**Hand-over after customer visit: floor-mounted six-axis robot arm**

The customer machines pump housings and loads its lathes by hand. It wants a six-axis industrial robot arm for tending and light handling, running two shifts. Other machine shops have asked for the same, so plan on 300 a year.

What it must do:
- Carry 6 kg at 1,475 mm reach, measured to the wrist centre. The load's centre may lie 100 mm ahead of the tool flange and 50 mm to the side.
- Turn ±150° at the base and tilt the wrist ±105°. Main axes at 90°/s or faster, wrist axes at 200°/s.
- Repeat within ±0.1 mm.
- Take tools to ISO 9409-1-40-4-M6, with 6 mm air and a 24 V, 2 A line with two signals at the wrist.
- Hold its pose when power fails, and keep its position count while switched off.
- Meet ISO 10218-1. The three main axes must survive a full-speed run to the end of travel with the rated load.
- Work at 5 to 40 °C in dust, coolant mist and splashes.

Where it stands:
- On a slotted bed: slots 140 mm apart, M16 slot nuts. Bearing face within 350 mm square.
- Complete on the bed, 175 kg at most; it is placed by hoist.
- The base drive must be replaceable without unbolting the arm.
- Our existing cabinet drives it: three 220 V and three 48 V servo drives, and 24 V for brakes.
- For acceptance, a 38 mm tracker target must sit at least 150 mm ahead of the flange.

Build cost aim: €9,500 without the cabinet.

We are a mid-sized machine builder with machining, sheet metal, painting and assembly. Within reach are suppliers of castings, forgings, mouldings, extrusions, gears, rubber goods, circuit boards and standard drives.

## Design

**What 6 kg at full stretch asks for**

I split the reach into 775 mm of upper arm and 700 mm of forearm. The flange lies 131 mm beyond the wrist centre, so the load's centre can be 1,706 mm from the shoulder axis. That is 6 × 9.81 × 1.706 = 100 N m. My mass estimates are 18 kg for the upper arm at 0.45 m, 7 kg for the forearm at 0.975 m, 3 kg for the wrist and 2 kg for the bracket. They add about 220 N m, so the shoulder holds 320 N m standing still. The same sum at the elbow gives about 105 N m.

The base axis carries no weight but has to swing it. At full stretch the inertia is about 40 kg m². The wrist axes see about 15 N m in tilt and roll, and 6 × 9.81 × 0.05 = 2.9 N m at the flange.

**The base: cables through the middle**

The simplest base has a motor in line with its reducer. But five lines, 26 mm across together, must pass this axis, and outside they would need a loop that follows 340° of travel. A 75:1 reducer driven directly by a 2.39 N m motor also gives only 2.39 × 75 × 0.8 = 143 N m. I therefore take a hollow 75:1 cycloidal reducer and hang the motor 60 mm off centre inside the column. A 30-tooth pinion and a 66-tooth hollow gear bring the ratio to 165. That gives 315 N m, and the arm reaches 110°/s (1.92 rad/s) in 40 × 1.92 / 315 = 0.24 s.

The motor's length sets much of the base's 285 mm height. It is reached through a gasketed 104 × 176 mm hatch. The lines are clamped 0.5 m apart, so ±170° twists them 340° a metre; I specify torsion cable. An acetal liner keeps them off the steel sleeve.

**Shoulder and elbow: solid reducers, outside harness**

Hollow reducers here would hide the harness, but they cost more, and the price aim decides against them. Solid cycloidal units take the motor shaft straight into their middle, and the harness is clipped outside. It is exposed, and still needs a protective sleeve.

The shoulder has a 1.5 kW motor and 164:1. The motor could give 4.78 × 164 × 0.8 = 627 N m, so the reducer's 412 N m is the limit, against 320 needed. The elbow repeats the base's 750 W servo with 149:1; its reducer is rated 245 N m against 105. One servo type on two axes also serves the price.

The upper arm stands beside the turret, its tube centred 110 mm off the base axis, and the elbow brings the forearm back to the middle. A turret forked round a central upper arm would need a second bearing, and the forearm could not fold so close to that arm. As drawn, 23 mm stays between the two tubes.

The arm is a Ø100 tube with 6 mm walls. Its section modulus is 39,300 mm³, so even the shoulder's whole 1,029 N m peak makes 26 MPa there. The difficult place is the root, where the tube overhangs the turret's Ø170 barrel and has to be cut away. I thicken the wall to 12 mm, add a tapered heel on the far side and round the corner to R10. I estimate 51 MPa there at the base drive's peak, to be checked with strain gauges. Two shifts make that a fatigue load, for which sand-cast A356 is good for only about 60 MPa, so the root's life must be worked out before release, and the heel thickened if it falls short.

Twelve M8 screws hold the arm to its reducer. At 24 kN each and 0.15 friction on a 46 mm radius they hold 12 × 24 × 0.15 × 46 = 1,990 N m, against the drive's peak of 1,029. Hardened washers spread the load on the aluminium.

**A wrist with its motors at the joints**

Belts from the elbow would take the tilt motor's weight off the wrist. But motor, brake and encoder weigh only 0.33 kg, and moving them back 0.7 m saves 2.3 N m. I put frameless motors at the joints instead. Axes 4 and 5 each get a hollow drive of the same design: a 0.42 N m motor, a 100:1 strain wave unit, a ring brake and an encoder. They are rated 24 and 29 N m against the 15 needed. Axis 6 is a flat 80:1 unit in the bracket's head, rated 5.4 N m against 2.9.

The roll joint sits near the wrist, so the forearm tube stands still and the hose can be tied to it. The overhang is hard on a slim reducer: by the masses above, 0.43 of the elbow's 612 N m peak, about 260 N m, bends the joint, and the unit's bearing allows 64. A 6810 ball bearing in the tube's mouth, 72 mm further forward, shares that load. It may take up to 260 / 0.072 = 3,600 N. What is left on the reducer depends on play and stiffness and must be worked out, also for the elbow's stop, whose 14 kN at 97 mm make 1,360 N m. If that exceeds 64 N m, the loads must come down or the unit must grow; its catalogue figure must be confirmed too.

The tilting bracket is one-sided. A fork's second cheek would close the barrel's far end, where axis 6's lead leaves and re-enters in a loop.

**Running into the stops**

At full speed the stretched arm carries ½ × 40 × 1.92² = 74 J about the base axis. A pin under the turret meets a polyurethane sleeve on a soft Ø16 pin in the base. The soft pin bends, and is then renewed. I estimate that it takes about 70 J, so there is nothing in hand beyond what the sleeve absorbs. That is too little: the stop needs a longer stroke at a lower force, worked out for the 74 J, the spin of the motor and gears, and the motor's push. It may use up some of the 20° a side that the base turns beyond the brief. Two Ø40 buffers stop the shoulder, and a sleeve on a Ø20 pin stops the elbow. They act at 170.7°, 114° and 147.6°, just past the controller's limits.

**How the pieces are made**

At 300 a year, sand casting suits the links. Patterns are cheap, and sand cores form the upper arm's closed hollow, which no steel core could leave. The base is cast iron and the turret ductile iron, low down where weight does little harm. The upper arm, elbow housing, wrist housing and bracket are A356 aluminium, aged. Flat faces of the base, turret and bracket get 1.2° of draft, and seats are machined. The turret's 16 screw scallops cut through its rim and leave short square edges, which could cut a hand even under paint, so its drawing must have them broken by 0.5 mm with a file before painting; the model still shows them square.

The forearm is 6061 tube, Ø74, shrunk on the elbow's spigot. The caps, the elbow's motor adapter and the roll hub are turned; covers and lead brackets are laser-cut sheet. Gears are case-hardened 16MnCr5. Reducers, servos, bearings, seals and connectors are bought.

On every reducer's output the link is centred by a pilot and clocked by one dowel in a radial slot, so the two cannot fight. Notches for a gauge blade mark every zero.

**Leads, assembly and service**

The harness splits in the forearm. Leads for the wrist twist over 0.28 m through the roll axis, 640° a metre, and must be bought for 720°. Plugs are reached through covered ports in the forearm and the neck. A battery on the connector box keeps the encoders' counts and is changed under its own lid.

The base is built in a turning stand: reducer, turret, gear case, then motor. It is bolted to its 65 mm adapter plate, which carries the slot bolts under the foot. Shoulder, upper arm, elbow and forearm follow. The wrist is built on the bench and clamped on after them; port covers, test fixture and outside harness come last. Two M12 threads on the turret take lifting eyes.

**Check against the brief**

- 6 kg at 1,475 mm: met on static torque at every axis; the roll unit's bearing load and rating are still to be settled.
- Travel: met, ±170° at the base as drawn and ±120° in tilt, against ±105°. The softer stop must leave the base its ±150°.
- Speed: met, 110 to 120°/s on main axes against 90, 225°/s or more at the wrist against 200.
- Repeatability ±0.1 mm: to be tested.
- Flange and signal line: met, four M6 on a 40 mm circle with a 25 mm recess and 6 mm pin hole, and a four-pole 24 V socket for 4 A.
- Air at the wrist: missed by about 170 mm. The hose ends at the forearm's front end, and the tool's own hose must bridge the wrist. It must go on in a loop past the roll joint to a fitting on the wrist housing, to be tried over the full ±180° with the wrist tilted to either end, where a wide tool nears the neck.
- Holding and counting without power: brakes on all six axes and a battery; to be tested.
- ISO 10218-1 and stop runs: not met at the base, whose stop has nothing in hand. The shoulder's and elbow's stops need the same sum, spin and push included, before their test; the rest is to be tested. Axes 4 to 6 have only controller limits.
- Two shifts, temperature, dust and splashes: to be tested.
- Bed: met, 310 mm square within 350, M16 bolts on 140 mm slots.
- Mass: met by estimate, 155 kg with plate and fixture, against 175.
- Hoisting: the two eyes carry 240 kg each at up to 45° (DIN 580); the pose that balances the arm under them must be worked out.
- Base drive replaceable in place: to be tested. Motor, pinion and end screw are 190 mm long together and must be tilted through the 176 mm hatch.
- Existing cabinet: three motors for each voltage fit it. Whether its drives read these encoders and give the currents, up to 25 A peak at the shoulder and 15 A at 48 V, must be checked against their data.
- Tracker target: met, about 207 mm ahead of the flange, against 150.
- €9,500: not costed, which must be done before release. Sand castings, solid reducers and repeated drives serve it.

Weak spots still open: the outside harness, axis 6's unguarded loop and the air hose's loop to come can snag. Guards for them must be drawn and tried over the full travel. One more is worse. The base's soft pin bends at 14 kN, 161 mm off the axis. That is 2,250 N m against the drive's peak of 940, so a run into this stop may bring the arm's root to about 120 MPa, against a yield near 165; the softer stop must lower that.

**Base stop and wrist air: still as first drawn**

The model that follows has neither of these two changes yet. Both hold up the arm's release.

design.py (build123d, millimetres) builds the pieces and their assembly, and ends with product, the parts list, where each made piece names the folder of its shop programs. Its other words: bodies: what moves as one, the first standing still; joins: how the copies of a body hold; joints: a tree, each at 0 in the pose drawn; couples: gears, screws, belts and cables; cables: drawn only; order: each copy with the way it comes from, and how far; show: about six seconds of the product at work; stands: false if it is held, hung or bolted down; mounted: what a wall, door or bench holds; yearly: how many are made in a year; spec: the ratings, loads, sizes and flows of such a product; drives: what moves each axis; tools: tool points with their payload. Part 1 of 5:

FILE: design.py
"""Six-axis industrial robot arm, 6 kg at 1475 mm, on its adapter plate and with its test fixture."""

import functools
import math
from typing import NamedTuple

from build123d import *


PLATE_T, BASE_H, TURRET_H = 65, 285, 190  # bed to foot, foot to the axis 1 seat, that seat to axis 2
UPPER_ARM, FOREARM = 775, 700  # axis 2 to axis 3, and on to the wrist centre
SWING, LEAN, BEND, TILT = 73, 33.4, 120.2, 69
LIMITS = {"J1": 170, "J2": 112.5, "J3": 146, "J4": 180, "J5": 120, "J6": 360}  # each way from the middle
LEAD, TIGHT = 0.5, 0.02  # lead-in chamfer of seats; grip on dowels and bearings
PLAY, WIDE_PLAY = 0.04, 0.1  # what a spigot is smaller than its seat, up to 100 mm and above
SLIDE, FLOAT = 0.02, 0.5  # a floating bearing's seat is so much wider and deeper than its outer ring
EDGE = 0.5  # chamfer on the machined edges that a hand meets
SLOT_TRAVEL = 1  # a dowel's slot is so much longer than wide
SQUEEZED = 0.8  # what is left of a flat gasket's thickness
DRAIN_DEEP = 7.5  # a grease plug comes tight, flush with the face, in its thread's run-out; only the core hole goes on
NOTCH_W, NOTCH_IN, NOTCH_L = 3, 2.5, 5  # at an axis' zero, one gauge blade drops into a notch in each of its links

# ---- Hard stops of axes 1 to 3, each good for a run at full speed with the rated load
STOP_TIGHT, BUFFER_D, BUFFER_L = 0.03, 36, 30  # grip on a pin; the polyurethane sleeve on it
J1_PIN_D, J1_PIN_DEEP, J1_STOP_X, J1_STOP_Z = 16, 25, 141, 267  # the base's pin is soft: it bends at 14 kN, takes 70 J, and is then renewed
J2_STOP_ANGLE, J2_BUFFER_D, J2_BUFFER_H, J2_STUD_L = 114, 40, 35, 12  # a buffer takes 110 J in 12 mm, at 19 kN
J2_PAD_X, J2_PAD_Y, J2_PAD_Z, J2_PAD_D, SADDLE_TOP = 118, -100, 55, 46, 72  # the arm's flat pads, and the turret's saddle under the buffers
J3_PIN_D, J3_PIN_DEEP, J3_STOP_R, J3_EAR_D, J3_FLANK = 20, 40, 97, 38, 34  # the sleeve takes 20 J on a flat flank of the elbow housing, at 14 kN

# ---- Adapter plate, base and connector box
FOOT, FOOT_T, FOOT_SEAT, FOOT_R, PLATE_R, FOOT_BOLTS = 310, 16, 14, 30, 20, 250
FOOT_DOWEL_D = 10
BASE_D = 296
DRAFT = 1.2  # of the castings' flat and upright faces
BASE_WALL, DECK_T = 14, 26
PAD_X, PAD_W, PAD_TOP = 149, 156, 244
HATCH, HATCH_R, HATCH_Z, HATCH_COVER = (104, 176), 12, 124, (136, 208)  # the way to the motor of axis 1
BOX_W, BOX_H, BOX_D, BOX_Z, BOX_R = 140, 155, 52, 162, 5
BOX_T, BOX_CORNER, BOX_INNER_R = 6, 17, 10
GASKET_W, GASKET_T, REBATE_W, REBATE_T = 3.2, 2, 3.5, 1.6
WINDOW_D, WINDOW_AT, WINDOW_SEAL_T, SOCKET_BACK = 56, (15, -20), 10, 12
MAIN_SOCKET, USER_SOCKET, AIR_INLET = (33, -2), (-16, 23), (-16, -37)  # from the middle of the box
MAIN_CUTOUT, USER_THREAD, AIR_THREAD = (35, 86), 20, 12  # heavy-duty connector size 16B; M20 x 1.5; M12 x 1
BOARD_T, STANDOFF_L = 1.6, 10
BATTERY_BOARD, BATTERY_BOARD_AT = (36, 96), (-44, 0)
BATTERY_PLUG_Y, BACKUP_PLUG_Y = 22, -10  # on the battery board
BATTERY, BATTERY_BOX, BATTERY_WALL, BATTERY_NECK = (52, 29, 14.5), (76, 38, 17), 2, (10, 6)  # on the hood's far side, under a lid of its own

# ---- Turret
DOME_D, RIM_LOW, RIM_TOP, DOME_TOP = 292, 2, 33, 62
SKIRT_WALL, NECK_WALL, SHOULDER_WALL = 13, 14, 7
NECK_CORE_R = 24  # the core's round corners leave iron behind the grease ports
LUG_X, LUG_D, LUG_PIN_L, LUG_PIN_DEEP = 161, 36, 55, 24
NECK_X, NECK_Y, NECK_R, OUTLET_D, OUTLET_Z = 124, 116, 28, 36, 84
SHOULDER_D, SHOULDER_NEAR, SHOULDER_FAR = 170, 75, -114
SCALLOP_D, SCALLOP_DEEP, SCALLOP_PCD = 12, 6, 164  # the far rim is open beside the head of each of the reducer's screws
J2_SEAT_Y, J2_MOTOR_Y, PARTITION_T = -92, -25, 26
LEDGE_X, LEDGE_Y, LEDGE_Z, LEDGE_T, LEDGE_R = 64, -60, 94, 22, 12
LIFT_Y, LIFT_ANGLE, EYE_SEAT_D = (-38, 30), 240, 32  # threads for two M12 eye bolts to DIN 580, behind the barrel's top
NIPPLE_AT, NIPPLE_Z, NIPPLE_ANGLE = (34, 29.3), 74, 20  # on the neck's rounded corner

# ---- Upper arm: x runs along it from axis 2, y along the joint axes
HUB_NEAR, HUB_FAR, HUB_R, HUB_CLEAR_D = -120, -180, 14, 178
HUB_RECESS_D, HUB_RECESS, COVER_D, COVER_T = 116, 13, 137, 2
ARM_D, ARM_Y, ARM_BLEND = 100, -110, 8
ARM_WALL, ROOT_WALL, ROOT_L, ROOT_END = 6, 12, 150, 16
# A tapered heel on the far side carries the tube past the turret's barrel. At the peak torque of axis 1 the root's corner bears 51 MPa
HEEL_Y, HEEL, ROOT_R = -124, [(134, 50), (110, 72, 60), (68, 300)], 10
ELBOW_D, BARREL_NEAR, BARREL_FAR, CAP_T, CAP_R = 142, -45, -172, 8, 5
J3_SEAT_Y, J3_MOTOR_Y, ADAPTER_L = -7, -38, 42
ARM_GLAND_X, J3_STOP_X, ARM_PAD_Y, ARM_PAD_D = UPPER_ARM - 131, UPPER_ARM - J3_STOP_R, -54, 34
CORE_PLUG_X, CORE_PLUG_D, CORE_PLUG_Y = 150, 44, -178  # where the tube's core rests in the mould
J3_NIPPLE_Y, J3_WAY_D, J3_WAY_R, J3_INLET_R, J3_WAY_RING = -60, 3, 59.5, 49, (4, 1)  # the way of the grease to axis 3
J3_INLET_SLANT, J3_SPOT_D, J3_SPOT_DEEP = 45, 4, 2.5  # its last leg, and the spot face on which that starts

# ---- Elbow housing and forearm: x runs along them from axis 3
ELBOW_NEAR, ELBOW_FAR, ELBOW_R, ELBOW_BLEND = 45, -43, 8, 5
TUBE_D, SPOUT_X, ROLL_X = 74, 165, 530  # the forearm tube lies between the two seams
SPIGOT_D, SPIGOT_L, SPIGOT_BORE, TUBE_BORE = 62, 60, 38, 58
# The reducer of axis 4 lies deep in the tube, and a ball bearing in the tube's mouth, 72 mm ahead of the reducer's own, shares the wrist's overhang.
# Of 135 N m at the peak of axis 3 the reducer keeps 58 at most, and the ball bearing takes 1.8 kN of the 6.1 that it may
J4_X, J4_SEAT_D, ROLL_BEARING = 450, 70, (50, 65, 7)  # 6810
BEARING_RING_L, BEARING_RING_SPIGOT, BEARING_RING_BORE = 7, 16, 61
SHRINK = 0.08  # the tube goes on the elbow's spigot at 140 degrees C, and one screw clocks it while it cools
ELBOW_GLAND_X, ELBOW_PAD_Y, ELBOW_PAD_D = 103, 40, 34
EARTH_Y, TOOTHED_WASHER_T = -23.5, 0.6  # the forearm's earth screw, in the spigot's bare end beside the port
PORT_X, PORT_Y, PORT, PORT_COVER, PORT_R, PORT_GASKET_T = 296, -31, (108, 26), (128, 40), 4.5, 1  # the way to the forearm's plugs, in the tube's far side
WRIST_BOARD, HARNESS_PLUG_X, USER_PLUG_X, SIGNAL_PLUG_X = (100, 24), -9, -36, {4: 23.5, 5: 30.5, 6: 37.5}  # on that port's cover
PHASE_PLUG, PHASE_PLUG_SPOTS = (16, 32), {4: (42, -14), 5: (112, 14), 6: (112, -14)}  # on the lead carrier
CARRIER_Y, CARRIER_CLAMP_X, CARRIER_SLOT = 20.5, 70, (20, 14, 1)  # its back, its clamp, and the way of the motor's lead through its bend

# ---- Wrist housing and bracket: x runs from the wrist centre
WRIST_D, WRIST_NEAR, WRIST_FAR, WRIST_BLEND = 98, 50, -46, 6
NECK_GAP, THROAT_D = 8, 69
NECK_MOUTH = ROLL_X - FOREARM + NECK_GAP
WRIST_WALL, NECK_BORE, J5_SEAT_Y, LOOP_X = 6, 56, 44, 29
CLAMP_X, CLAMP_L, CLAMP_Y, CLAMP_Z, CLAMP_SCREW_Y = -144, 30, -47, 18, -38  # the neck's far side is slit, and two screws draw it on to the roll hub
SLIT_W, SLIT_SAW_D, SLIT_END = 2, 80, (-137, -70)  # the saw's middle at the end of its cut
NECK_PORT_X, NECK_PORT_Y, NECK_PORT, NECK_COVER, NECK_PAD_STOCK = -82, -37, (44, 34), (56, 50), 2.5  # the way to the wrist's plugs, in the neck's far side
WRIST_PLUG, WRIST_PLUG_SPOTS, HUB_CLAMP_X = (26, 22), {5: (47, 12), 6: (47, -12), "user": (47, 0)}, 11  # on the plug bracket
USER_X, USER_PAD_Y, USER_PAD_D = -105, 39, 32
CHEEK_IN, CHEEK_OUT, CHEEK_W, CHEEK_BLEND = 52, 86, 70, 40
HEAD_D, HEAD_LOW, HEAD_TOP = 78, 74, 104
BRACKET_OUTER_R, BRACKET_INNER_R, BRACKET_EDGE = 28, 14, 4
PASSAGE_D, PASSAGE_Y, PASSAGE_ANGLE = 10, 73, 18
LEAD_ROOM_D, LEAD_ROOM_Y, LEAD_ROOM_ANGLE = 54, 76, -57  # in the bracket's hub, for the clamp and the plug of axis 6's lead
HEAD_PLUG, HEAD_PLUG_SPOT, HEAD_CLAMP_X, CORE_CLAMP_X = (9, 20), (2, 17), 7, -10

# ---- Tool flange to ISO 9409-1-40-4-M6, and the test fixture on it
FLANGE_D, FLANGE_T, FLANGE_RECESS, FLANGE_PCD, FLANGE_PILOT = 50, 9, 25, 40, 16
FLANGE_DEEP, FLANGE_PIN_D, FLANGE_H8 = 6.5, 6, 0.02  # the recess is H7 over 6 mm, the pin hole H7 and empty, the rim in the middle of h8
DISC_E8 = 0.07  # the disc's recess on that rim, in the middle of E8, leaves its pin room to find the hole
DISC_D, DISC_T, DISC_WEB = 198, 33, 12
ROD_D, ROD_L = 36, 158


# ---- Drives: z runs along the axis toward the output, from the face on which the unit seats
class Reducer(NamedTuple):
    flange: tuple  # diameter, thickness
    body: tuple  # pilot diameter, depth below the seat, diameter and height above it
    output: tuple  # diameter, height of its face, its diameter inside the case, its bore
    case_screws: tuple  # circle, number, thread
    output_screws: tuple


J1_REDUCER = Reducer((230, 18), (190, 34, 190, 30), (150, 34, 162, 69), (211, 8, 10), (128, 9, 10))
J2_REDUCER = Reducer((159, 20), (132, 24, 132, 38), (112, 43, 112, 36), (146, 16, 6), (92, 12, 8))
J3_REDUCER = Reducer((130, 16), (108, 17, 108, 29), (109, 40, 92, 31), (120, 16, 5), (100, 16, 5))
J4_REDUCER = Reducer((J4_SEAT_D - PLAY, 7), (57, 16, 58, 16), (46, 20, 50, 23), (64, 12, 3), (32, 8, 5))  # centred by its flange
J5_REDUCER = Reducer((88, 7), (70, 16, 74, 16), (70, 20, 68, 23), (80, 12, 3), (62, 12, 3))
J6_REDUCER = Reducer((70, 5), (50, 3, 52, 16), (46, 18, 44, 21), (62, 8, 3), (38, 8, 3))
PILOT = 3  # how deep a link sits over a reducer's output
# The pilot centres each link on its output, and one dowel in a radial slot clocks it: diameter, length, and its place by radius and angle
DOWELS = {"J1": (8, 16, (50, 0)), "J2": (8, 16, (46, 0)), "J3": (5, 12, (44, 0)), "J4": (4, 10, (19, 270)), "J5": (3, 8, (31, 180 + PASSAGE_ANGLE)), "J6": (3, 8, (19, 180))}
BONDED_DOWELS = ("J4", "J5", "J6")  # no anvil reaches the output of a sealed unit, and a press would load its crossed rollers: these slide in
WASHERS = {5: (10, 1), 8: (16, 1.6)}  # hardened, and captive on the screws that bear on cast aluminium at axes 2 and 3
FLANGE_Z = J6_REDUCER.output[1] + FLANGE_T


class Servo(NamedTuple):
    frame: float
    corner: float  # cut off each corner
    flange: tuple  # diameter over its corners, thickness
    lengths: tuple  # stator, brake, encoder cover
    pilot: float
    screws: tuple  # circle, thread
    shaft: float  # length
    mouth: float = 0  # how far behind the flange the sockets open, if they look rearward


SERVO_80 = Servo(80, 17, (104, 8), (85, 28, 25), 70, (90, 5), 35, 120)
SERVO_100 = Servo(100, 23, (135, 12), (110, 32, 98), 95, (115, 8), 55)
SHAFT_D, KEY_W, KEY_TOP, KEYWAY_TOP = 19, 6, 12, 12.3  # DIN 6885 key 6 x 6
SHAFT_COLLAR_D, SHAFT_COLLAR_Z, MOTOR_SEAT_L = 24, 4, 3.5
REAR_SOCKET, REAR_PLUG, PLUG_NOSE, PLUG_SCREW_X, PLUG_ENTRY = (24, 12), (24, 13, 12), (14, 8, 5), -8, 8

# Spur stage of axis 1
MODULE, PINION_TEETH, GEAR_TEETH, BACKLASH = 1.25, 30, 66, 0.08
CENTRES = MODULE * (PINION_TEETH + GEAR_TEETH) / 2
J1_INPUT_D, J1_INPUT_END, J1_BORE, GEAR_W, GEAR_HUB_D, GEAR_HUB_L = 68, -46, 40, 13, 45, 22
PINION_HUB_D, PINION_HUB_L, PINION_NECK_D, PINION_NECK_L, PINION_NECK_R = 42, 26, 32, 15, 1.5  # the teeth pass through the hub's seal
PINION_WASHER_D, PINION_WASHER_T, PINION_RECESS_D, PINION_RECESS = 28, 5, 29, 3  # the end washer bridges the bore and shuts the keyway
GEAR_CASE_D, GEAR_CASE_T, GEAR_ROOM_D, GEAR_ROOM = 212, 53, 164, 29
SLEEVE_D, SLEEVE_BORE, SLEEVE_L, SLEEVE_SEAT_L, SLEEVE_CORE = 35, 31, 143, 18, 29
LINER_BORE, LINER_COLLAR, LINER_PROUD = 28, 2, 3
GEAR_SEAL, SLEEVE_SEAL, PINION_SEAL, J2_SEAL, J3_SEAL = (45, 55, 7), (SLEEVE_D, 47, 7), (PINION_HUB_D, 55, 8), (35, 52, 7), (30, 40, 7)  # DIN 3760
GEAR_BEARING = (45, 58, 7)  # 6809
TOOTH_LEAD = 1  # chamfer on the ends that meet first

# Hollow drive of axes 4 and 5
STATOR_D, STATOR_BORE, ROTOR_D, ROTOR_BORE, WINDING_L, SLOTS, POLES = 50, 35, 33.8, 26, 4, 18, 20
STACK_TOP, STACK_L, CAN_D, CAN_L, CAN_SPIGOT = -34, 14, 57, 46, 9
TAIL_BEARING, TAIL_BEARING_TOP = (20, 32, 7), -53  # 6804
STUB_D, STUB_L, SHAFT_BORE, SHAFT_FLAT = 22, 8, 16, 9.3
BRAKE_L, BRAKE_PCD, ENCODER_L, LEAD_R = 13, 43, 7, 20.5
BRAKE_PILOT, RING_PILOT_L = 29, 1  # the can centres the brake, and the brake the reader
CABLE_TUBE_D, CABLE_TUBE_BORE, CABLE_TUBE_L = 15, 12, 105
GUIDE_T, GUIDE_R, GUIDE_BORE = 2, 4, 15.3  # keeps the tube's tail off the rotor shaft
ROLL_SEAT_L, ROLL_HUB_BORE, ROLL_HUB_FLOOR, PLUG_BRACKET_PCD = 36, 42, 12, 49
CAN_TOP = -J4_REDUCER.body[1]
CAN_END = CAN_TOP - CAN_L
ENCODER_END = CAN_END - BRAKE_L - ENCODER_L
SHAFT_END = ENCODER_END + 0.5

# Flat drive of axis 6
J6_STACK_TOP, J6_STACK_L, J6_INPUT_Z, J6_SHAFT_D, J6_SHAFT_FLAT = -8, 8, -4, 6, 2.5
J6_STATOR_BORE, J6_ROTOR_D, J6_ROTOR_BORE = 38, 36.8, 30
CUP_BORE, CUP_WEB, CUP_L = 27.4, 3, 12
J6_BRAKE_D, J6_BRAKE_L, J6_ENCODER_L, J6_BRAKE_PILOT = 26, 11, 5.5, 16
J6_FLOOR, J6_ENCODER_LOW, J6_BEARING = -22.5, -24, (4, 8, 3)  # MR84
J6_JOURNAL_D = J6_BEARING[0] - SLIDE / 2  # the bearing slides on and is bonded, since a press would load the wave generator's own
J6_BRAKE_LOW, J6_BEARING_LOW = J6_ENCODER_LOW + J6_ENCODER_L, J6_ENCODER_LOW - J6_BEARING[2]

# ---- The outside harness: its clips and ties, and the places of wrist harness, axis 3 cable and air hose in the bundle
HARNESS_D, HYBRID_D, POWER_D, SIGNAL_D, HOSE_D, LOOP_D = 14, 11.5, 8, 5, 6, 6
BUNDLE, BUNDLE_D = [(-5.9, 0), (7.1, 0), (1.5, 8)], 26
J3_LEADS = [(POWER_D, (8.4, 1.4), -3), (SIGNAL_D, (5, -7), 4.5)]  # beyond its plug, the two leads of axis 3: diameter, place in the bundle and in the gland
CLIP_X, CLIP_ANGLE, TURRET_CLIP = (190, 450), -146, (91, -12)
CLIP_BOSS_D, CLIP_BOSS_R = 16, 59  # the lower clip stands on the heel
ARM_TIE_X, ARM_TIE_ANGLE, TIE_T, TIE_W = 605, -52, 1.5, 7.6
FOREARM_TIES, HOSE_ANGLE = (SPOUT_X + 5, ROLL_X - 12), 55
COUPLING_X, COUPLING_ANGLE, COUPLING_EYE, COUPLING_EAR = 280, 96, (13, 10), 3


class Clip(NamedTuple):
    bore: float
    band: float
    width: float
    reach: float  # from the screw to the middle of the eye
    thread: int
    liner: float = 0

    @property
    def height(self):
        return self.bore / 2 + self.liner + self.band


CABLE_CLIP = Clip(BUNDLE_D, 1.5, 12, 21, 5)
# A screwed clamp ends each twisted length, and is 0.3 to 1 smaller than its bundle: axis 1, axis 4, axis 5
BUNDLE_CLAMP, LEAD_CLAMP, CORE_CLAMP = Clip(25, 0.8, 12, 20.5, 5, 1.5), Clip(9, 1.2, 10, 12, 3), Clip(4, 1.2, 8, 9, 3)
BASE_CLAMP, BASE_LOOP_Z, TURRET_CLAMP_Y, CLAMP_SPACER_L = (90, 8, 92), 33, 84, 7
PLUG_TIE_T, PLUG_TIE_W, PLUG_TIE_BACK, TIE_SLOT, PLUG_T = 1, 2.5, 5, 4, 8

# Each line that leaves the connector box: its diameter, and its places in the base's window, in axis 1 and its clamps, and in the turret's outlet
LINES = {"J1 power": (POWER_D, (31, -14), None, None), "J1 signal": (SIGNAL_D, (30, -25), None, None),
         "J2 power": (POWER_D, (9, -32), (5, -7.4), (5.5, -9.8)), "J2 signal": (SIGNAL_D, (6, -8), (1.3, 8.4), (1, 11)), "J3": (HYBRID_D, (0, -22), (6.9, 2.2), (8, 2.5)),
         "wrist": (HARNESS_D, (15, -18), (-5.8, 1.2), (-7.5, 1.5)), "air": (HOSE_D, (20, -36), (-2, -8.2), (-4.2, -10.8))}
GRIP = 0.3  # what a rubber seal's hole is smaller than its line

# ---- Screws: pitch, clearance hole, and a cap head's diameter and key
SCREWS = {2: (0.4, 2.4, 3.8, 1.5), 3: (0.5, 3.4, 5.5, 2.5), 4: (0.7, 4.5, 7, 3), 5: (0.8, 5.5, 8.5, 4), 6: (1, 6.6, 10, 5),
          8: (1.25, 9, 13, 6), 10: (1.5, 11, 16, 8), 12: (1.75, 13.5, 18, 10), 16: (2, 18, 24, 14)}
SUNK_HEAD = 2.24  # ISO 10642: head diameter over thread diameter


# ---- Ways of drawing that the pieces share
def across(y, x=0, z=0, way=1):
    """A face square to y, looking along +y (way 1) or -y (way -1)."""
    return Plane((x, y, z), x_dir=(1, 0, 0), z_dir=(0, way, 0))


def along(x, y=0, z=0, way=1):
    """A face square to x, looking along +x (way 1) or -x (way -1)."""
    return Plane((x, y, z), x_dir=(0, 1, 0), z_dir=(way, 0, 0))


def level(z, x=0, y=0, way=1):
    """A face square to z, looking up (way 1) or down (way -1)."""
    return Plane((x, y, z), x_dir=(1, 0, 0), z_dir=(0, 0, way))


def polar(radius, angle):
    return radius * math.cos(math.radians(angle)), radius * math.sin(math.radians(angle))


def outline(corners, plane):
    """A closed outline through (x, y) corners; a third number rounds that corner, or chamfers it if negative."""
    with BuildSketch(plane) as sketch:
        Polygon(*[corner[:2] for corner in corners], align=None)
        for x, y, *edge in corners:
            if edge:
                vertex = sketch.vertices().sort_by_distance((x, y, 0))[0]
                fillet(vertex, edge[0]) if edge[0] > 0 else chamfer(vertex, -edge[0])
    return sketch.sketch


def pear(large, small, distance, plane):
    """Two circles, the small one toward +x, and the tangents between them."""
    slant = math.degrees(math.acos((large - small) / 2 / distance))
    (a, b), (c, d) = polar(large / 2, slant), polar(small / 2, slant)
    with BuildSketch(plane) as sketch:
        with BuildLine():
            ThreePointArc((a, b), (-large / 2, 0), (a, -b))
            Line((a, -b), (distance + c, -d))
            ThreePointArc((distance + c, -d), (distance + small / 2, 0), (distance + c, d))
            Line((distance + c, d), (a, b))
        make_face()
    return sketch.sketch


def turn(profile, face=Plane.XY, mode=Mode.ADD, seam=180):
    """Revolves a section of (diameter, height) corners about the face's normal."""
    axis = Axis(face.origin, face.z_dir)
    radial = face.x_dir.rotate(Axis((0, 0, 0), face.z_dir), seam)
    side = Plane(face.origin, x_dir=radial, z_dir=radial.cross(face.z_dir))
    revolve(outline([(d / 2, *rest) for d, *rest in profile], side), axis, mode=mode)


def ring(outer, inner, low, high, face=Plane.XY, mode=Mode.ADD, seam=180):
    turn([(inner, low), (outer, low), (outer, high), (inner, high)], face, mode, seam)


def blend(body, radius, edges=None):
    """Fillets the hollow creases between the last feature and the rest of the body, or those among the edges given."""
    def hollow(edge):
        point = edge @ 0.5
        normals = [face.normal_at(point) for face in body.faces() if edge in face.edges()]
        step = normals[0] - normals[-1]
        return step.length > 0.2 and body.part.solid().is_inside(point + step.normalized() * 0.2)

    fillet((edges or body.edges(Select.LAST)).filter_by(hollow), radius)


def relieve(face, pull):
    """Drafts a flat face both ways from the parting, on which its origin lies."""
    fall = 200 * math.tan(math.radians(DRAFT))
    side = Plane(face.origin, x_dir=pull, z_dir=pull.cross(face.z_dir))
    extrude(outline([(-200, -fall), (0, 0), (200, -fall), (200, 20), (-200, 20)], side), 200, both=True, mode=Mode.SUBTRACT)


def circle(diameter, count, start=0):
    return [polar(diameter / 2, start + k * 360 / count) for k in range(count)]


def grid(width, height, x=0, y=0):
    return [(x + i * width / 2, y + j * height / 2) for i, j in ((1, 1), (-1, 1), (-1, -1), (1, -1))]


def around(face, diameter, count, start=0):
    """Faces that look outward from a round surface about the face's normal."""
    ways = [face.x_dir.rotate(Axis((0, 0, 0), face.z_dir), start + k * 360 / count) for k in range(count)]
    return [Plane(face.origin + way * diameter / 2, x_dir=face.z_dir, z_dir=way) for way in ways]


class Holes(NamedTuple):
    """Like holes in one face. A thread is drawn at its major diameter, over a drilled hole three pitches deeper."""

    face: Plane
    spots: list
    d: float
    depth: float
    kind: str = "drilled"  # or tapped, reamed
    head: tuple = (0, 0)  # counterbore: diameter, depth
    sink: float = 0  # countersink: diameter
    fine: float = 0  # pitch, if it isn't the coarse one
    flat: bool = False  # drilled to a flat floor

    @property
    def pitch(self):
        return self.fine or SCREWS[self.d][0]

    @property
    def drill(self):
        """Diameter and depth of the drilled hole."""
        if self.kind == "tapped":
            return round(self.d - self.pitch + 0.001, 1), self.depth + 3 * self.pitch
        return (round(self.d) - (0.2 if self.d < 13 else 0.25), self.depth + 1) if self.kind == "reamed" else (self.d, self.depth)

    def places(self, lift=0):
        """Where a screw's head bears."""
        return [Location(self.face) * Pos(x, y, lift - self.head[1]) for x, y in self.spots]

    def threads(self):
        return [{"male": False, "d": self.d, "pitch": self.pitch, "from": list(self.face.from_local_coords((x, y, 0))),
                 "to": list(self.face.from_local_coords((x, y, -self.depth)))} for x, y in self.spots]


def tapped(face, spots, thread, depth, **more):
    return Holes(face, spots, thread, depth, "tapped", **more)


def cleared(face, spots, thread, depth, head=0):
    """Clearance holes, with a counterbore for a cap head if its depth is given."""
    return Holes(face, spots, SCREWS[thread][1], depth, head=(SCREWS[thread][2] + (0.5 if thread < 4 else 1), head) if head else (0, 0))


def sunk(face, spots, thread, depth, below=0):
    """Clearance holes for countersunk heads that lie so far below the face."""
    return Holes(face, spots, SCREWS[thread][1], depth, sink=round(SUNK_HEAD * thread + 2 * below, 2))


def stop_hole(face, pin_d, depth, **more):
    return Holes(face, CENTRE, pin_d - STOP_TIGHT, depth, "reamed", **more)


def drill(*groups):
    for holes in groups:
        core, deep = holes.drill
        mouth = [(holes.d, 0)]
        if holes.head[0]:
            mouth = [(holes.head[0], 0), (holes.head[0], -holes.head[1]), (holes.d, -holes.head[1])]
        if holes.sink:
            mouth = [(holes.sink, 0), (holes.d, (holes.d - holes.sink) / 2)]
        step = [(holes.d, -holes.depth), (core, -holes.depth)] if core < holes.d else []
        with BuildPart(mode=Mode.PRIVATE) as tool:
            turn([(0, 0.5), (mouth[0][0], 0.5), *mouth, *step, (core, -deep), (0, -deep - (0 if holes.flat else 0.3 * core))])
        with Locations(holes.face), Locations(*holes.spots):
            add(tool.part, mode=Mode.SUBTRACT)


class Seat(NamedTuple):
    """A stepped bore in a face: (diameter, depth) of each step; a third number is the lead-in of a step that fits."""

    face: Plane
    steps: list


def bore(*seats):
    for seat in seats:
        profile, top = [(0, 0)], 0
        for d, depth, *lead in seat.steps:
            profile += [(d + 2 * lead[0], -top), (d, -top - lead[0]), (d, -depth)] if lead else [(d, -top), (d, -depth)]
            top = depth
        turn([*profile, (0, -top)], seat.face, Mode.SUBTRACT)


class Pocket(NamedTuple):
    """A milled hollow in a face; its rounded corners run anticlockwise."""

    face: Plane
    corners: list
    depth: float


def rounded(corners, radius):
    return [(x, y, radius) for x, y in corners]


def hollow_out(*pockets):
    for pocket in pockets:
        extrude(outline(pocket.corners, pocket.face), -pocket.depth, mode=Mode.SUBTRACT)


class Slot(NamedTuple):
    """A dowel's seat about the face's origin: close on its flanks, and free along x."""

    face: Plane
    width: float
    depth: float


def dowel_slot(face, spot, pin_d, depth):
    """It points at the face's origin, in line with the pilot or the other dowel, so its pin only clocks the piece."""
    place = face.from_local_coords(spot)
    return Slot(Plane(place, x_dir=place - face.origin, z_dir=face.z_dir), pin_d + SLIDE, depth)


def output_slot(face, axis):
    """In the link's face that lies on the output."""
    d, length, (radius, angle) = DOWELS[axis]
    return dowel_slot(face, polar(radius, -angle), d, length / 2 + 1)


def cut_slot(slot):
    with BuildSketch(slot.face) as sketch:
        SlotCenterToCenter(SLOT_TRAVEL, slot.width)
    extrude(sketch.sketch, -slot.depth, mode=Mode.SUBTRACT)


def rim(body, face):
    """The edges round the body's flat end that lies in the face."""
    return body.faces().filter_by(face).sort_by_distance(face.origin)[0].outer_wire().edges()


def break_rims(body, *faces):
    for face in faces:
        chamfer(rim(body, face), EDGE)


class Mouths(NamedTuple):
    """Like round openings in a machined face, whose edges are broken."""

    face: Plane
    spots: list
    d: float


def break_mouths(*groups):
    for face, spots, d in groups:
        with BuildPart(mode=Mode.PRIVATE) as tool:
            turn([(0, EDGE), (d + 4 * EDGE, EDGE), (d - 2 * EDGE, -2 * EDGE), (0, -2 * EDGE)])
        with Locations(face), Locations(*spots):
            add(tool.part, mode=Mode.SUBTRACT)


def on_rim(face, diameter, toward):
    """The place of a zero notch in a round face's edge, with x outward."""
    return Plane(face.origin + Vector(toward) * diameter / 2, x_dir=toward, z_dir=face.z_dir)


def zero_notch(*places, length=NOTCH_L):
    for place in places:
        with BuildSketch(place) as slot:
            SlotCenterPoint((NOTCH_W, 0), (NOTCH_W / 2 - NOTCH_IN, 0), NOTCH_W)
        extrude(slot.sketch, -length, mode=Mode.SUBTRACT)


def pierced_sheet(size, radius, thickness, spots, thread, window=None):
    """A cover, or with a window its gasket."""
    with BuildPart() as sheet:
        with BuildSketch():
            RectangleRounded(*size, radius)
            with Locations(*spots):
                Circle(SCREWS[thread][1] / 2, mode=Mode.SUBTRACT)
        extrude(amount=thickness)
        if window:
            hollow_out(Pocket(level(thickness), window.corners, thickness))
    return sheet.part


class Angle(NamedTuple):
    """A sheet bent square, to an inside radius of its thickness. The leg lies on z = 0 and the foot on x = 0."""

    t: float
    width: float
    leg: float
    foot: list  # the corners of one half, from the bend to the tip
    foot_screws: Holes
    leg_screws: Holes
    slots: list = []  # for cable ties

    @property
    def knee(self):
        """Where the foot's own outline begins."""
        return 2 * self.t + 1

    @property
    def foot_corners(self):
        return [*self.foot, *((-y, *rest) for y, *rest in reversed(self.foot))]


def bent_sheet(angle):
    t = angle.t
    with BuildPart() as sheet:
        extrude(outline([(0, angle.knee), (0, 0, 2 * t), (angle.leg, 0), (angle.leg, t), (t, t, t), (t, angle.knee)], Plane.XZ), angle.width / 2, both=True)
        fillet(sheet.edges().filter_by(Axis.Z).group_by(Axis.X)[-1], 2 * t)
        extrude(outline(angle.foot_corners, along(0)), t)
        drill(angle.foot_screws, angle.leg_screws)
        hollow_out(*(Pocket(level(t), rounded(grid(TIE_SLOT, TIE_SLOT, *spot), 0.5), t) for spot in angle.slots))
    return sheet.part


def hexagon(across_flats, low, high, mode=Mode.ADD):
    with BuildSketch(level(low)) as sketch:
        RegularPolygon(across_flats / 2, 6, major_radius=False)
    extrude(sketch.sketch, high - low, mode=mode)


def block(width, height, low, high, at=(0, 0), radius=0, mode=Mode.ADD):
    with BuildSketch(level(low, *at)) as sketch:
        RectangleRounded(width, height, radius) if radius else Rectangle(width, height)
    extrude(sketch.sketch, high - low, mode=mode)


def teeth(count, low, high, start):
    """Cuts the gaps of involute teeth, 20 degrees, with the first gap at the angle start."""
    pitch, pressure = MODULE * count / 2, math.radians(20)
    base, root, tip = pitch * math.cos(pressure), pitch - 1.25 * MODULE, pitch + 1.2 * MODULE
    involute = lambda angle: math.tan(angle) - angle
    half_gap = lambda r: (math.pi * MODULE / 2 + BACKLASH) / 2 / pitch - involute(pressure) + involute(math.acos(min(base / r, 1)))
    flank = [polar(r, math.degrees(half_gap(r))) for r in (root + (tip - root) * k / 4 for k in range(5))]
    with BuildSketch() as gap:
        with BuildLine():
            Spline(flank)
            Spline([(x, -y) for x, y in flank])
            for x, y in (flank[0], flank[-1]):
                Line((x, y), (x, -y))
        make_face()
    with BuildSketch(level(low)) as gaps:
        with PolarLocations(0, count, start):
            add(gap.sketch)
    extrude(gaps.sketch, high - low, mode=Mode.SUBTRACT)


# ---- Outer bodies of the cast links
BASE_TOP_D = BASE_D - 2 * (BASE_H - FOOT_T) * math.tan(math.radians(DRAFT))
# Each buffer of axis 2 stands square to the arm's pad where that meets it
J2_BUFFER_SEATS = [Plane(Pos(0, 0, TURRET_H) * Rot(0, way * J2_STOP_ANGLE - 90, 0) * Location(level(-way * (J2_PAD_Z + J2_BUFFER_H), J2_PAD_X, J2_PAD_Y, way))) for way in (1, -1)]
LIFT_FACES = [around(across(y, z=TURRET_H), SHOULDER_D, 1, LIFT_ANGLE)[0] for y in LIFT_Y]
ARM_CLIP_FACES = [around(along(x, ARM_Y), d, 1, CLIP_ANGLE)[0] for x, d in zip(CLIP_X, (2 * CLIP_BOSS_R, ARM_D))]


@functools.cache
def base_body():
    with BuildPart() as body:
        with BuildSketch():
            RectangleRounded(FOOT, FOOT, FOOT_R)
        extrude(amount=FOOT_T, taper=DRAFT)
        turn([(0, FOOT_T), (BASE_D, FOOT_T), (BASE_TOP_D, BASE_H), (0, BASE_H)])
        blend(body, 5)
        with BuildSketch(Plane.YZ.offset(PAD_X)) as pad:
            Trapezoid(PAD_W, PAD_TOP - 8, 90 - DRAFT, align=(Align.CENTER, Align.MIN))
            fillet(pad.vertices().group_by(Axis.Y)[-1], 4)
        # One pad for the connector box, and one for the hatch
        for angle, front in ((0, (20, PAD_W)), (90, (PAD_W, 20))):
            extrude(Rot(0, 0, angle) * Pos(0, 0, 8) * pad.sketch, -50)
            block(*front, FOOT_T, PAD_TOP, polar(PAD_X + 10, angle), mode=Mode.SUBTRACT)
        blend(body, 3, body.edges().filter_by_position(Axis.Z, PAD_TOP / 2, PAD_TOP + 1))
    return body.part


@functools.cache
def turret_body():
    pull, lean = Vector(1, 0, 0), math.tan(math.radians(DRAFT))
    flank = (NECK_Y - NECK_X * lean) / 2
    with BuildPart() as body:
        # Rim with the lug for the stop pin, and the dome on it
        extrude(pear(DOME_D, LUG_D, LUG_X, level(RIM_LOW)), RIM_TOP)
        relieve(level(RIM_TOP), pull)
        fillet(body.edges().filter_by_position(Axis.Z, RIM_TOP - 5, RIM_TOP).filter_by(Axis.Y, reverse=True), 4)
        turn([(0, RIM_TOP - 5), (DOME_D - 10, RIM_TOP - 5), (DOME_D - 26, RIM_TOP + 13, 10), (205, DOME_TOP + 1, 40), (0, DOME_TOP + 1)], seam=90)
        relieve(level(DOME_TOP), pull)
        # Neck and shoulder barrel
        half = [(NECK_X / 2, -flank, NECK_R), (NECK_X / 2, flank, NECK_R), (0, NECK_Y / 2)]
        extrude(outline([*half, *((-x, -y, *r) for x, y, *r in half)], level(DOME_TOP - 4)), TURRET_H - DOME_TOP)
        blend(body, 6)
        ring(SHOULDER_D, 0, SHOULDER_FAR, SHOULDER_NEAR, across(0, z=TURRET_H), seam=270)
        blend(body, 6)
        # Ledge under the barrel
        with BuildPart():
            ends = [(LEDGE_X, LEDGE_Z, LEDGE_R), (LEDGE_X, TURRET_H), (-LEDGE_X, TURRET_H), (-LEDGE_X, LEDGE_Z, LEDGE_R)]
            extrude(outline([(0, LEDGE_Z - LEDGE_X * lean), *ends], across(LEDGE_Y - 3, way=-1)), -LEDGE_T - 6)
            relieve(across(LEDGE_Y - 2, way=-1), pull)
            relieve(across(LEDGE_Y + LEDGE_T), pull)
        # Saddle for the buffers of axis 2
        with BuildPart():
            for angle in (0, 180):
                foot = level(RIM_TOP - 10, 0, J2_PAD_Y).rotated((0, 0, angle))
                extrude(pear(J2_BUFFER_D + 6, J2_BUFFER_D + 2, J2_BUFFER_SEATS[0].origin.X, foot), SADDLE_TOP - RIM_TOP + 12)
            relieve(level(SADDLE_TOP), pull)
            for seat in J2_BUFFER_SEATS:
                split(bisect_by=seat, keep=Keep.BOTTOM)
    return body.part


@functools.cache
def upper_arm_body():
    with BuildPart() as body:
        turn([(0, HUB_FAR), (SHOULDER_D, HUB_FAR, HUB_R), (SHOULDER_D, BARREL_NEAR), (0, BARREL_NEAR)], across(0))
        turn([(0, HEEL[0][1]), *HEEL, (0, HEEL[-1][1])], along(0, HEEL_Y), seam=0)
        split(bisect_by=across(HUB_FAR))
        ring(ARM_D, 0, 40, UPPER_ARM - 20, along(0, ARM_Y), seam=0)
        ring(ELBOW_D, 0, BARREL_FAR, BARREL_NEAR, across(0, UPPER_ARM), seam=0)
        blend(body, ARM_BLEND)
        # Flat pads for the buffers of axis 2
        for way in (1, -1):
            turn([(0, 0), (J2_PAD_D + 4, 0), (J2_PAD_D, J2_PAD_Z), (0, J2_PAD_Z)], level(0, J2_PAD_X, J2_PAD_Y, way))
            blend(body, 1.5)
        # Pad for the gland, ear for the elbow's buffer, bosses of the core hole and the lower clip
        extrude(pear(ARM_PAD_D, ARM_PAD_D - 4, J3_STOP_X - ARM_GLAND_X, across(ARM_PAD_Y + 2, ARM_GLAND_X)), -22)
        blend(body, 2)
        extrude(pear(J3_EAR_D + 8, J3_EAR_D, J3_EAR_D, across(BARREL_NEAR, J3_STOP_X + J3_EAR_D).rotated((0, 180, 0))), -30)
        ring(CORE_PLUG_D + 12, 0, CORE_PLUG_Y, ARM_Y, across(0, CORE_PLUG_X))
        blend(body, 3)
        turn([(0, 0), (CLIP_BOSS_D, 0), (3 * CLIP_BOSS_D, -9), (0, -18)], ARM_CLIP_FACES[0])
    return body.part


@functools.cache
def elbow_body():
    with BuildPart() as body:
        turn([(0, ELBOW_FAR), (ELBOW_D, ELBOW_FAR), (ELBOW_D, ELBOW_NEAR, ELBOW_R), (0, ELBOW_NEAR)], across(0))
        ring(TUBE_D, 0, 0, SPOUT_X, along(0), seam=90)
        blend(body, ELBOW_BLEND)
        ring(ELBOW_PAD_D, 0, 0, ELBOW_PAD_Y, across(0, ELBOW_GLAND_X))
        blend(body, 2)
        # Flat flanks for the buffer
        extrude(outline(rounded([(J3_STOP_R + 3, 0), (50, 0), (50, ELBOW_FAR + 2), (J3_STOP_R + 3, ELBOW_FAR + 2)], 6), Plane.XY), J3_FLANK, both=True, taper=1.5 * DRAFT)
        turn([(0, SPOUT_X), (SPIGOT_D + SHRINK, SPOUT_X), (SPIGOT_D + SHRINK, SPOUT_X + SPIGOT_L, -LEAD), (0, SPOUT_X + SPIGOT_L)], along(0))
    return body.part


@functools.cache
def wrist_body():
    with BuildPart() as body:
        ring(WRIST_D, 0, WRIST_FAR, WRIST_NEAR, across(0), seam=0)
        turn([(0, NECK_MOUTH), (TUBE_D, NECK_MOUTH), (TUBE_D, USER_X - 20), (THROAT_D, -65), (THROAT_D, 0), (0, 0)], along(0))
        blend(body, WRIST_BLEND)
        ring(USER_PAD_D, 0, 0, USER_PAD_Y, across(0, USER_X))
        blend(body, 2)
        extrude(outline(rounded(grid(CLAMP_L, -CLAMP_Y / 2, CLAMP_X, 0.75 * CLAMP_Y), 4), Plane.XY), CLAMP_Z, both=True, taper=1.5 * DRAFT)
        blend(body, 2)
        # Pad of the port, run into the barrel
        start, face = NECK_PORT_X - NECK_COVER[0] / 2 - 1, NECK_PORT_Y - NECK_PAD_STOCK
        extrude(outline([(start, 0), (start, face, 2), (-WRIST_D / 3, face), (-WRIST_D / 3, 0)], Plane.XY), NECK_COVER[1] / 2 + 1, both=True, taper=1.5 * DRAFT)
    return body.part


def keyhole(diameter, stem, plane):
    """A circle with a stem as wide as the bracket's cheek along +x, blended into it."""
    with BuildSketch(plane) as sketch:
        Circle(diameter / 2)
        Rectangle(stem, CHEEK_W, align=(Align.MIN, Align.CENTER))
        fillet(sketch.vertices().filter_by_position(Axis.X, 1, stem - 1), CHEEK_BLEND)
    return sketch.sketch


@functools.cache
def bracket_body():
    with BuildPart() as body:
        extrude(keyhole(WRIST_D, HEAD_TOP, across(CHEEK_IN)), CHEEK_OUT - CHEEK_IN)
        extrude(keyhole(HEAD_D, CHEEK_OUT, along(HEAD_LOW)), HEAD_TOP - HEAD_LOW)
        corners = body.edges().filter_by(Axis.Z)
        fillet(corners.sort_by_distance((HEAD_TOP, CHEEK_OUT, 0))[0], BRACKET_OUTER_R)
        fillet(corners.sort_by_distance((HEAD_LOW, CHEEK_IN, 0))[0], BRACKET_INNER_R)
        # Each of these edges leads right round the outer or the inner face
        fillet(body.edges().sort_by_distance((-WRIST_D / 2, CHEEK_OUT, 0))[0], BRACKET_EDGE)
        fillet(body.edges().sort_by_distance((HEAD_LOW, -HEAD_D / 2, 0))[0], BRACKET_EDGE / 2)
        # Draft from the middle plane, and the land for the reducer of axis 6
        skin = 0.05
        with BuildPart(mode=Mode.INTERSECT):
            extrude(outline([(-60, CHEEK_IN + skin), (HEAD_LOW + skin, CHEEK_IN + skin, BRACKET_INNER_R + skin), (HEAD_LOW + skin, -50), (HEAD_TOP - 0.3, -50),
                             (HEAD_TOP - 0.3, CHEEK_OUT - skin, BRACKET_OUTER_R), (-60, CHEEK_OUT - skin)], Plane.XY), 52, both=True, taper=DRAFT)
        ring(J6_REDUCER.flange[0], 0, HEAD_TOP - 3, HEAD_TOP, along(0))
    return body.part


# ---- Their cored hollows
@functools.cache
def base_room():
    low_d, deck = BASE_D - 2 * BASE_WALL, BASE_H - DECK_T
    top_d, mouth = low_d - 2 * deck * math.tan(math.radians(DRAFT)), J1_REDUCER.body[0] - 6
    with BuildPart() as room:
        turn([(0, 0), (low_d, 0), (top_d, deck, 10), (mouth, deck), (mouth, BASE_H), (0, BASE_H)])
        # Boss behind the stop's pin
        turn([(0, GEAR_CASE_D / 2 + 5), (J1_PIN_D + 14, GEAR_CASE_D / 2 + 5, 3), (J1_PIN_D + 14, J1_STOP_X), (0, J1_STOP_X)], along(0, z=J1_STOP_Z), Mode.SUBTRACT)
    return room.part


@functools.cache
def turret_room():
    skirt, ceiling, boss = DOME_D - 2 * SKIRT_WALL, J1_REDUCER.output[1], J1_REDUCER.output[1] - 2 * PILOT
    inside, motor, wall = SHOULDER_D - 2 * SHOULDER_WALL, J2_MOTOR_Y + 2.5, J2_MOTOR_Y - PARTITION_T - 2.5
    with BuildPart() as room:
        block(NECK_X - 2 * NECK_WALL, NECK_Y - 2 * NECK_WALL, DOME_TOP + 2, TURRET_H - 45, radius=NECK_CORE_R)
        ring(SHOULDER_D, 0, SHOULDER_FAR, SHOULDER_NEAR, across(0, z=TURRET_H), Mode.SUBTRACT, seam=270)
        turn([(0, 0), (skirt, 0), (skirt, ceiling - 8, 4), (skirt - 24, ceiling, 4), (180, ceiling), (170, boss), (SLEEVE_CORE, boss),
              (SLEEVE_CORE, DOME_TOP - 10), (SLEEVE_CORE + 20, DOME_TOP + 4), (0, DOME_TOP + 4)])
        turn([(0, SHOULDER_NEAR), (inside, SHOULDER_NEAR), (inside, motor, 3), (36, motor), (36, wall), (112, wall, 3), (112, J2_SEAT_Y + 21.5),
              (126, J2_SEAT_Y + 21.5), (126, J2_SEAT_Y - 2.5), (inside - 1, J2_SEAT_Y - 2.5), (inside - 1, SHOULDER_FAR), (0, SHOULDER_FAR)],
             across(0, z=TURRET_H), seam=270)
        # One lifting thread goes into the partition; the other has a boss
        turn([(0, -2 * SHOULDER_WALL), (EYE_SEAT_D, -2 * SHOULDER_WALL, 3), (EYE_SEAT_D, 0), (0, 0)], LIFT_FACES[1], Mode.SUBTRACT)
    return room.part


@functools.cache
def upper_arm_room():
    inside = ELBOW_D - 2 * ARM_WALL
    with BuildPart() as room:
        root, tube = ARM_D - 2 * ROOT_WALL, ARM_D - 2 * ARM_WALL
        turn([(0, 60), (root, 60), (root, ROOT_L), (tube, ROOT_L + 30), (tube, UPPER_ARM), (0, UPPER_ARM)], along(0, ARM_Y))
        ring(HUB_CLEAR_D + 2 * ROOT_END, 0, HUB_FAR, 0, across(0), Mode.SUBTRACT)
        turn([(0, BARREL_NEAR), (103, BARREL_NEAR), (103, BARREL_NEAR - 25), (inside, BARREL_NEAR - 32, 4), (inside, BARREL_FAR + 19, 4),
              (113, BARREL_FAR + 15), (113, BARREL_FAR), (0, BARREL_FAR)], across(0, UPPER_ARM), seam=0)
        ring(CORE_PLUG_D - 5, 0, CORE_PLUG_Y, ARM_Y, across(0, CORE_PLUG_X))
        # Boss behind the buffer's pin, and a web from it to the tube's walls
        ear, deep = across(BARREL_NEAR, J3_STOP_X), J3_PIN_DEEP + 11
        turn([(0, -deep), (J3_EAR_D, -deep, 5), (J3_EAR_D, 0), (0, 0)], ear, Mode.SUBTRACT)
        extrude(outline(grid(10, ARM_D), ear), 6 - deep, mode=Mode.SUBTRACT)
    return room.part

@functools.cache
def elbow_room():
    floor = J3_SEAT_Y + J3_REDUCER.output[1] - PILOT - 2.5
    with BuildPart() as room:
        turn([(0, 40), (SPIGOT_D, 40), (SPIGOT_D, SPOUT_X - 22, 6), (SPIGOT_BORE, SPOUT_X - 4), (SPIGOT_BORE, SPOUT_X + SPIGOT_L), (0, SPOUT_X + SPIGOT_L)], along(0))
        ring(ELBOW_D + 4, 0, ELBOW_FAR, ELBOW_NEAR, across(0), Mode.SUBTRACT)
        turn([(0, ELBOW_FAR), (ELBOW_D - 16, ELBOW_FAR), (ELBOW_D - 16, floor, 3), (0, floor)], across(0))
    return room.part


@functools.cache
def wrist_room():
    inside = WRIST_D - 2 * WRIST_WALL
    with BuildPart() as room:
        turn([(0, WRIST_NEAR), (65, WRIST_NEAR), (65, J5_SEAT_Y - 14), (inside, J5_SEAT_Y - 14, 3), (inside, WRIST_FAR + 12, 3), (71, WRIST_FAR + 10),
              (71, WRIST_FAR), (0, WRIST_FAR)], across(0), seam=0)
        ring(NECK_BORE, 0, NECK_MOUTH, -20, along(0))
    return room.part


@functools.cache
def bracket_room():
    """The way of axis 6's lead: from the hub's room, between two screws, up the cheek and into the head."""
    floor, inner, outer = HEAD_TOP + J6_FLOOR, CHEEK_IN + 5, CHEEK_OUT - 5
    with BuildPart() as room:
        extrude(outline([(42, inner, 5), (floor, inner, BRACKET_INNER_R + 4), (floor, 15), (floor + 8, 15), (floor + 8, 42), (HEAD_TOP - 5, 48, 3),
                         (HEAD_TOP - 5, outer, BRACKET_OUTER_R - 5), (42, outer, 5)], level(0)), 22, both=True)
        extrude(outline([(0, -9), (30, -9), (46, -22), (CHEEK_OUT, -22), (CHEEK_OUT, 22), (46, 22), (30, 9), (0, 9)], along(0)), HEAD_TOP, mode=Mode.INTERSECT)
        ring(STATOR_D - 8, 0, floor + 1.5, HEAD_TOP, along(0), seam=180)
        ring(LEAD_ROOM_D - 5, 0, CHEEK_IN, LEAD_ROOM_Y - 2, across(0))
        ring(PASSAGE_D, 0, LEAD_ROOM_D / 3, 52, Plane((0, PASSAGE_Y, 0), x_dir=(0, 1, 0), z_dir=Vector(1, 0, 0).rotate(Axis.Y, PASSAGE_ANGLE)), seam=90)
    return room.part


# ---- Screw circles that a unit and its link share
def case_circle(reducer):
    pcd, count, _ = reducer.case_screws
    return circle(pcd, count, 180 / count)


def output_circle(reducer, start=None):
    pcd, count, _ = reducer.output_screws
    return circle(pcd, count, 180 / count if start is None else start)


def flipped(spots):
    """The same places, seen from the other side of a face."""
    return [(x, -y) for x, y in spots]


def servo_circle(servo):
    return circle(servo.screws[0], 4, 45)


J1_OUTPUT_CIRCLE, J5_OUTPUT_CIRCLE = output_circle(J1_REDUCER, -30), output_circle(J5_REDUCER, PASSAGE_ANGLE - 15)
FOOT_SPOTS, DOWEL_SPOTS = grid(FOOT_BOLTS, FOOT_BOLTS), [(90, 140), (-90, -140)]
BOX_SPOTS, BOARD_SPOTS, MAIN_SOCKET_HOLES = grid(124, 139), grid(27, 87), (32, 103)
BATTERY_BOX_SPOTS, BATTERY_LID_SPOTS = [(-42, 0), (42, 0)], [(-32, 0), (32, 0)]
PORT_SPOTS, WRIST_BOARD_SPOTS = [(x, y) for x in (-59, 0, 59) for y in (-16.5, 16.5)], [(-46, 0), (15.5, 0), (46, 0)]
NECK_PORT_SPOTS = grid(46, 42)
HATCH_SPOTS = [(x, y) for x in (-60, 60) for y in (-96, 0, 96)]
GEAR_CASE_CIRCLE, GEAR_CIRCLE = circle(177, 8, 225)[:7], circle(58, 6, 30)  # the motor lies where the eighth would
COVER_CIRCLE, ELBOW_CAP_CIRCLE, WRIST_CAP_CIRCLE = circle(127, 4, 45), circle(130, 4, 45), circle(87, 4, 45)
BRAKE_CIRCLE, CUP_CIRCLE, J6_BRAKE_CIRCLE = circle(BRAKE_PCD, 3, 60), circle(15, 3), circle(20, 3, 60)
FLANGE_CIRCLE, FLANGE_DOWEL = circle(FLANGE_PCD, 4, 45), [(FLANGE_PCD / 2, 0)]
CENTRE = [(0, 0)]

# ---- Adapter plate
PLATE_BOLTS = tapped(level(PLATE_T), FOOT_SPOTS, 16, 28)
PLATE_DOWELS = Holes(level(PLATE_T), DOWEL_SPOTS, FOOT_DOWEL_D - TIGHT, 16, "reamed")
PLATE_BED_BOLTS = cleared(level(PLATE_T), grid(140, 242), 16, PLATE_T + 1, 20)  # to the bed's slot nuts


def make_adapter_plate():
    with BuildPart() as plate:
        block(FOOT, FOOT, 0, PLATE_T, radius=PLATE_R)
        break_rims(plate, level(0), level(PLATE_T))
        drill(PLATE_BOLTS, PLATE_DOWELS, PLATE_BED_BOLTS)
    return plate.part


# ---- Base
PAD = along(PAD_X, z=BOX_Z)
BASE_SEAT = Seat(level(BASE_H), [(J1_REDUCER.body[0], DECK_T + 1, LEAD)])
BASE_WINDOW = Seat(along(PAD_X, WINDOW_AT[0], BOX_Z + WINDOW_AT[1]), [(WINDOW_D, WINDOW_SEAL_T, LEAD), (WINDOW_D - 5, 27)])
BASE_HATCH = Pocket(across(PAD_X, z=HATCH_Z), rounded(grid(*HATCH), HATCH_R), 32)
BASE_HATCH_SCREWS = tapped(BASE_HATCH.face, HATCH_SPOTS, 5, 11)
BASE_STOP_SEAT = Seat(along(J1_STOP_X + 3, z=J1_STOP_Z), [(BUFFER_D + 2, 3)])
BASE_CASE_SCREWS = tapped(level(BASE_H), case_circle(J1_REDUCER), 10, DECK_T + 3)
BASE_BOLTS = Holes(level(0, way=-1), FOOT_SPOTS, 20, FOOT_T + 1)
BASE_SPOT_FACES = [Seat(level(FOOT_T + 1, x, y), [(32, FOOT_T + 1 - FOOT_SEAT)]) for x, y in FOOT_SPOTS]
BASE_DOWEL = Holes(BASE_BOLTS.face, flipped(DOWEL_SPOTS)[:1], FOOT_DOWEL_D, FOOT_T + 1, "reamed")
BASE_SLOT = dowel_slot(BASE_BOLTS.face, flipped(DOWEL_SPOTS)[1], FOOT_DOWEL_D, FOOT_T + 1)
BASE_BOX_SCREWS = tapped(PAD, BOX_SPOTS, 6, 13)
BASE_STANDOFFS = tapped(PAD, [(x + BATTERY_BOARD_AT[0], y + BATTERY_BOARD_AT[1]) for x, y in BOARD_SPOTS], 3, 7)
BASE_EARTH_SCREW = tapped(PAD, [(10, -62)], 5, 9)
BASE_STOP = stop_hole(along(J1_STOP_X, z=J1_STOP_Z), J1_PIN_D, J1_PIN_DEEP, flat=True)
BASE_ZERO = on_rim(BASE_SEAT.face, BASE_TOP_D, (0, 1, 0))


def pad_rim(face):
    """A pad's sides and top; below, it runs into the foot."""
    return rim(base_body(), face).filter_by_position(Axis.Z, PAD_TOP / 2, PAD_TOP + 1)


def make_base():
    with BuildPart() as base:
        add(base_body())
        break_rims(base, BASE_BOLTS.face, BASE_SEAT.face)
        for face in (PAD, BASE_HATCH.face):
            edge = Wire(pad_rim(face))
            sweep(outline(circle(2 * EDGE, 4), Plane(edge @ 0, x_dir=face.z_dir, z_dir=edge % 0)), edge, mode=Mode.SUBTRACT)
        add(base_room(), mode=Mode.SUBTRACT)
        bore(BASE_SEAT, BASE_WINDOW, BASE_STOP_SEAT, *BASE_SPOT_FACES)
        hollow_out(BASE_HATCH)
        drill(BASE_CASE_SCREWS, BASE_BOLTS, BASE_DOWEL, BASE_BOX_SCREWS, BASE_HATCH_SCREWS, BASE_STANDOFFS, BASE_EARTH_SCREW, BASE_STOP)
        cut_slot(BASE_SLOT)
        zero_notch(BASE_ZERO)
    return base.part


def make_hatch_cover():
    return pierced_sheet(HATCH_COVER, BOX_R, COVER_T, HATCH_SPOTS, 5)


def make_hatch_gasket():
    return pierced_sheet(HATCH_COVER, BOX_R, GASKET_T, HATCH_SPOTS, 5, BASE_HATCH)


# ---- Connector box: a hood with its outer face on z = 0. Its rim seats on the pad, and a rebate sets the gasket's squeeze
def box_hollow(grown=0):
    """The hood's inside, with a post for a screw left in each corner."""
    x, y, cut = BOX_W / 2 - BOX_T + grown, BOX_H / 2 - BOX_T + grown, BOX_CORNER + grown * (2 - math.sqrt(2))
    half = [(x, y - cut), (x - cut, y), (cut - x, y), (-x, y - cut)]
    return rounded(half + [(-u, -v) for u, v in half], BOX_INNER_R + grown)


BOX_RIM = level(-BOX_D, way=-1)
BOX_ROOM, BOX_REBATE = Pocket(BOX_RIM, box_hollow(), BOX_D - BOX_T), Pocket(BOX_RIM, box_hollow(REBATE_W), REBATE_T)
BOX_CUTOUT = Pocket(level(0, *MAIN_SOCKET), rounded(grid(*MAIN_CUTOUT), 3.5), BOX_T + 0.5)
BOX_SCREWS = cleared(level(0), BOX_SPOTS, 6, BOX_D + 1, 7)
BOX_SOCKET_SCREWS = tapped(level(0), grid(*MAIN_SOCKET_HOLES, *MAIN_SOCKET), 4, BOX_T + 1.5)
BOX_USER_HOLE, BOX_AIR_HOLE = Holes(level(0), [USER_SOCKET], USER_THREAD + 0.5, BOX_T + 1), Holes(level(0), [AIR_INLET], AIR_THREAD + 0.5, BOX_T + 1)
BOX_SIDE = along(BOX_W / 2, z=-BOX_D / 2)
BOX_BATTERY_SCREWS, BOX_BATTERY_HOLE = tapped(BOX_SIDE, BATTERY_BOX_SPOTS, 3, BOX_T + 1.5), Holes(BOX_SIDE, CENTRE, BATTERY_NECK[0] + 0.2, BOX_T + 1)


def make_connector_box():
    with BuildPart() as box:
        block(BOX_W, BOX_H, -BOX_D, 0, radius=BOX_R)
        break_rims(box, level(0), BOX_RIM)
        hollow_out(BOX_ROOM, BOX_REBATE, BOX_CUTOUT)
        drill(BOX_SCREWS, BOX_SOCKET_SCREWS, BOX_USER_HOLE, BOX_AIR_HOLE, BOX_BATTERY_SCREWS, BOX_BATTERY_HOLE)
    return box.part


def make_box_gasket():
    with BuildPart() as gasket:
        extrude(outline(box_hollow(GASKET_W), Plane.XY), GASKET_T)
        hollow_out(Pocket(level(GASKET_T), box_hollow(), GASKET_T))
    return gasket.part


def make_battery_board():
    with BuildPart() as board:
        with BuildSketch():
            Rectangle(*BATTERY_BOARD)
            with Locations(*BOARD_SPOTS):
                Circle(3.2 / 2, mode=Mode.SUBTRACT)
        extrude(amount=BOARD_T)
    return board.part


def make_wrist_board():
    with BuildPart() as board:
        with BuildSketch():
            Rectangle(*WRIST_BOARD)
            with Locations(*WRIST_BOARD_SPOTS):
                Circle(3.2 / 2, mode=Mode.SUBTRACT)
        extrude(amount=BOARD_T)
    return board.part


# ---- Spur stage of axis 1, in the reducer's heights; the pinion lies toward -x
GEAR_CASE_TOP = -J1_REDUCER.body[1]
GEAR_CASE_LOW, GEAR_FLOOR = GEAR_CASE_TOP - GEAR_CASE_T, GEAR_CASE_TOP - GEAR_ROOM
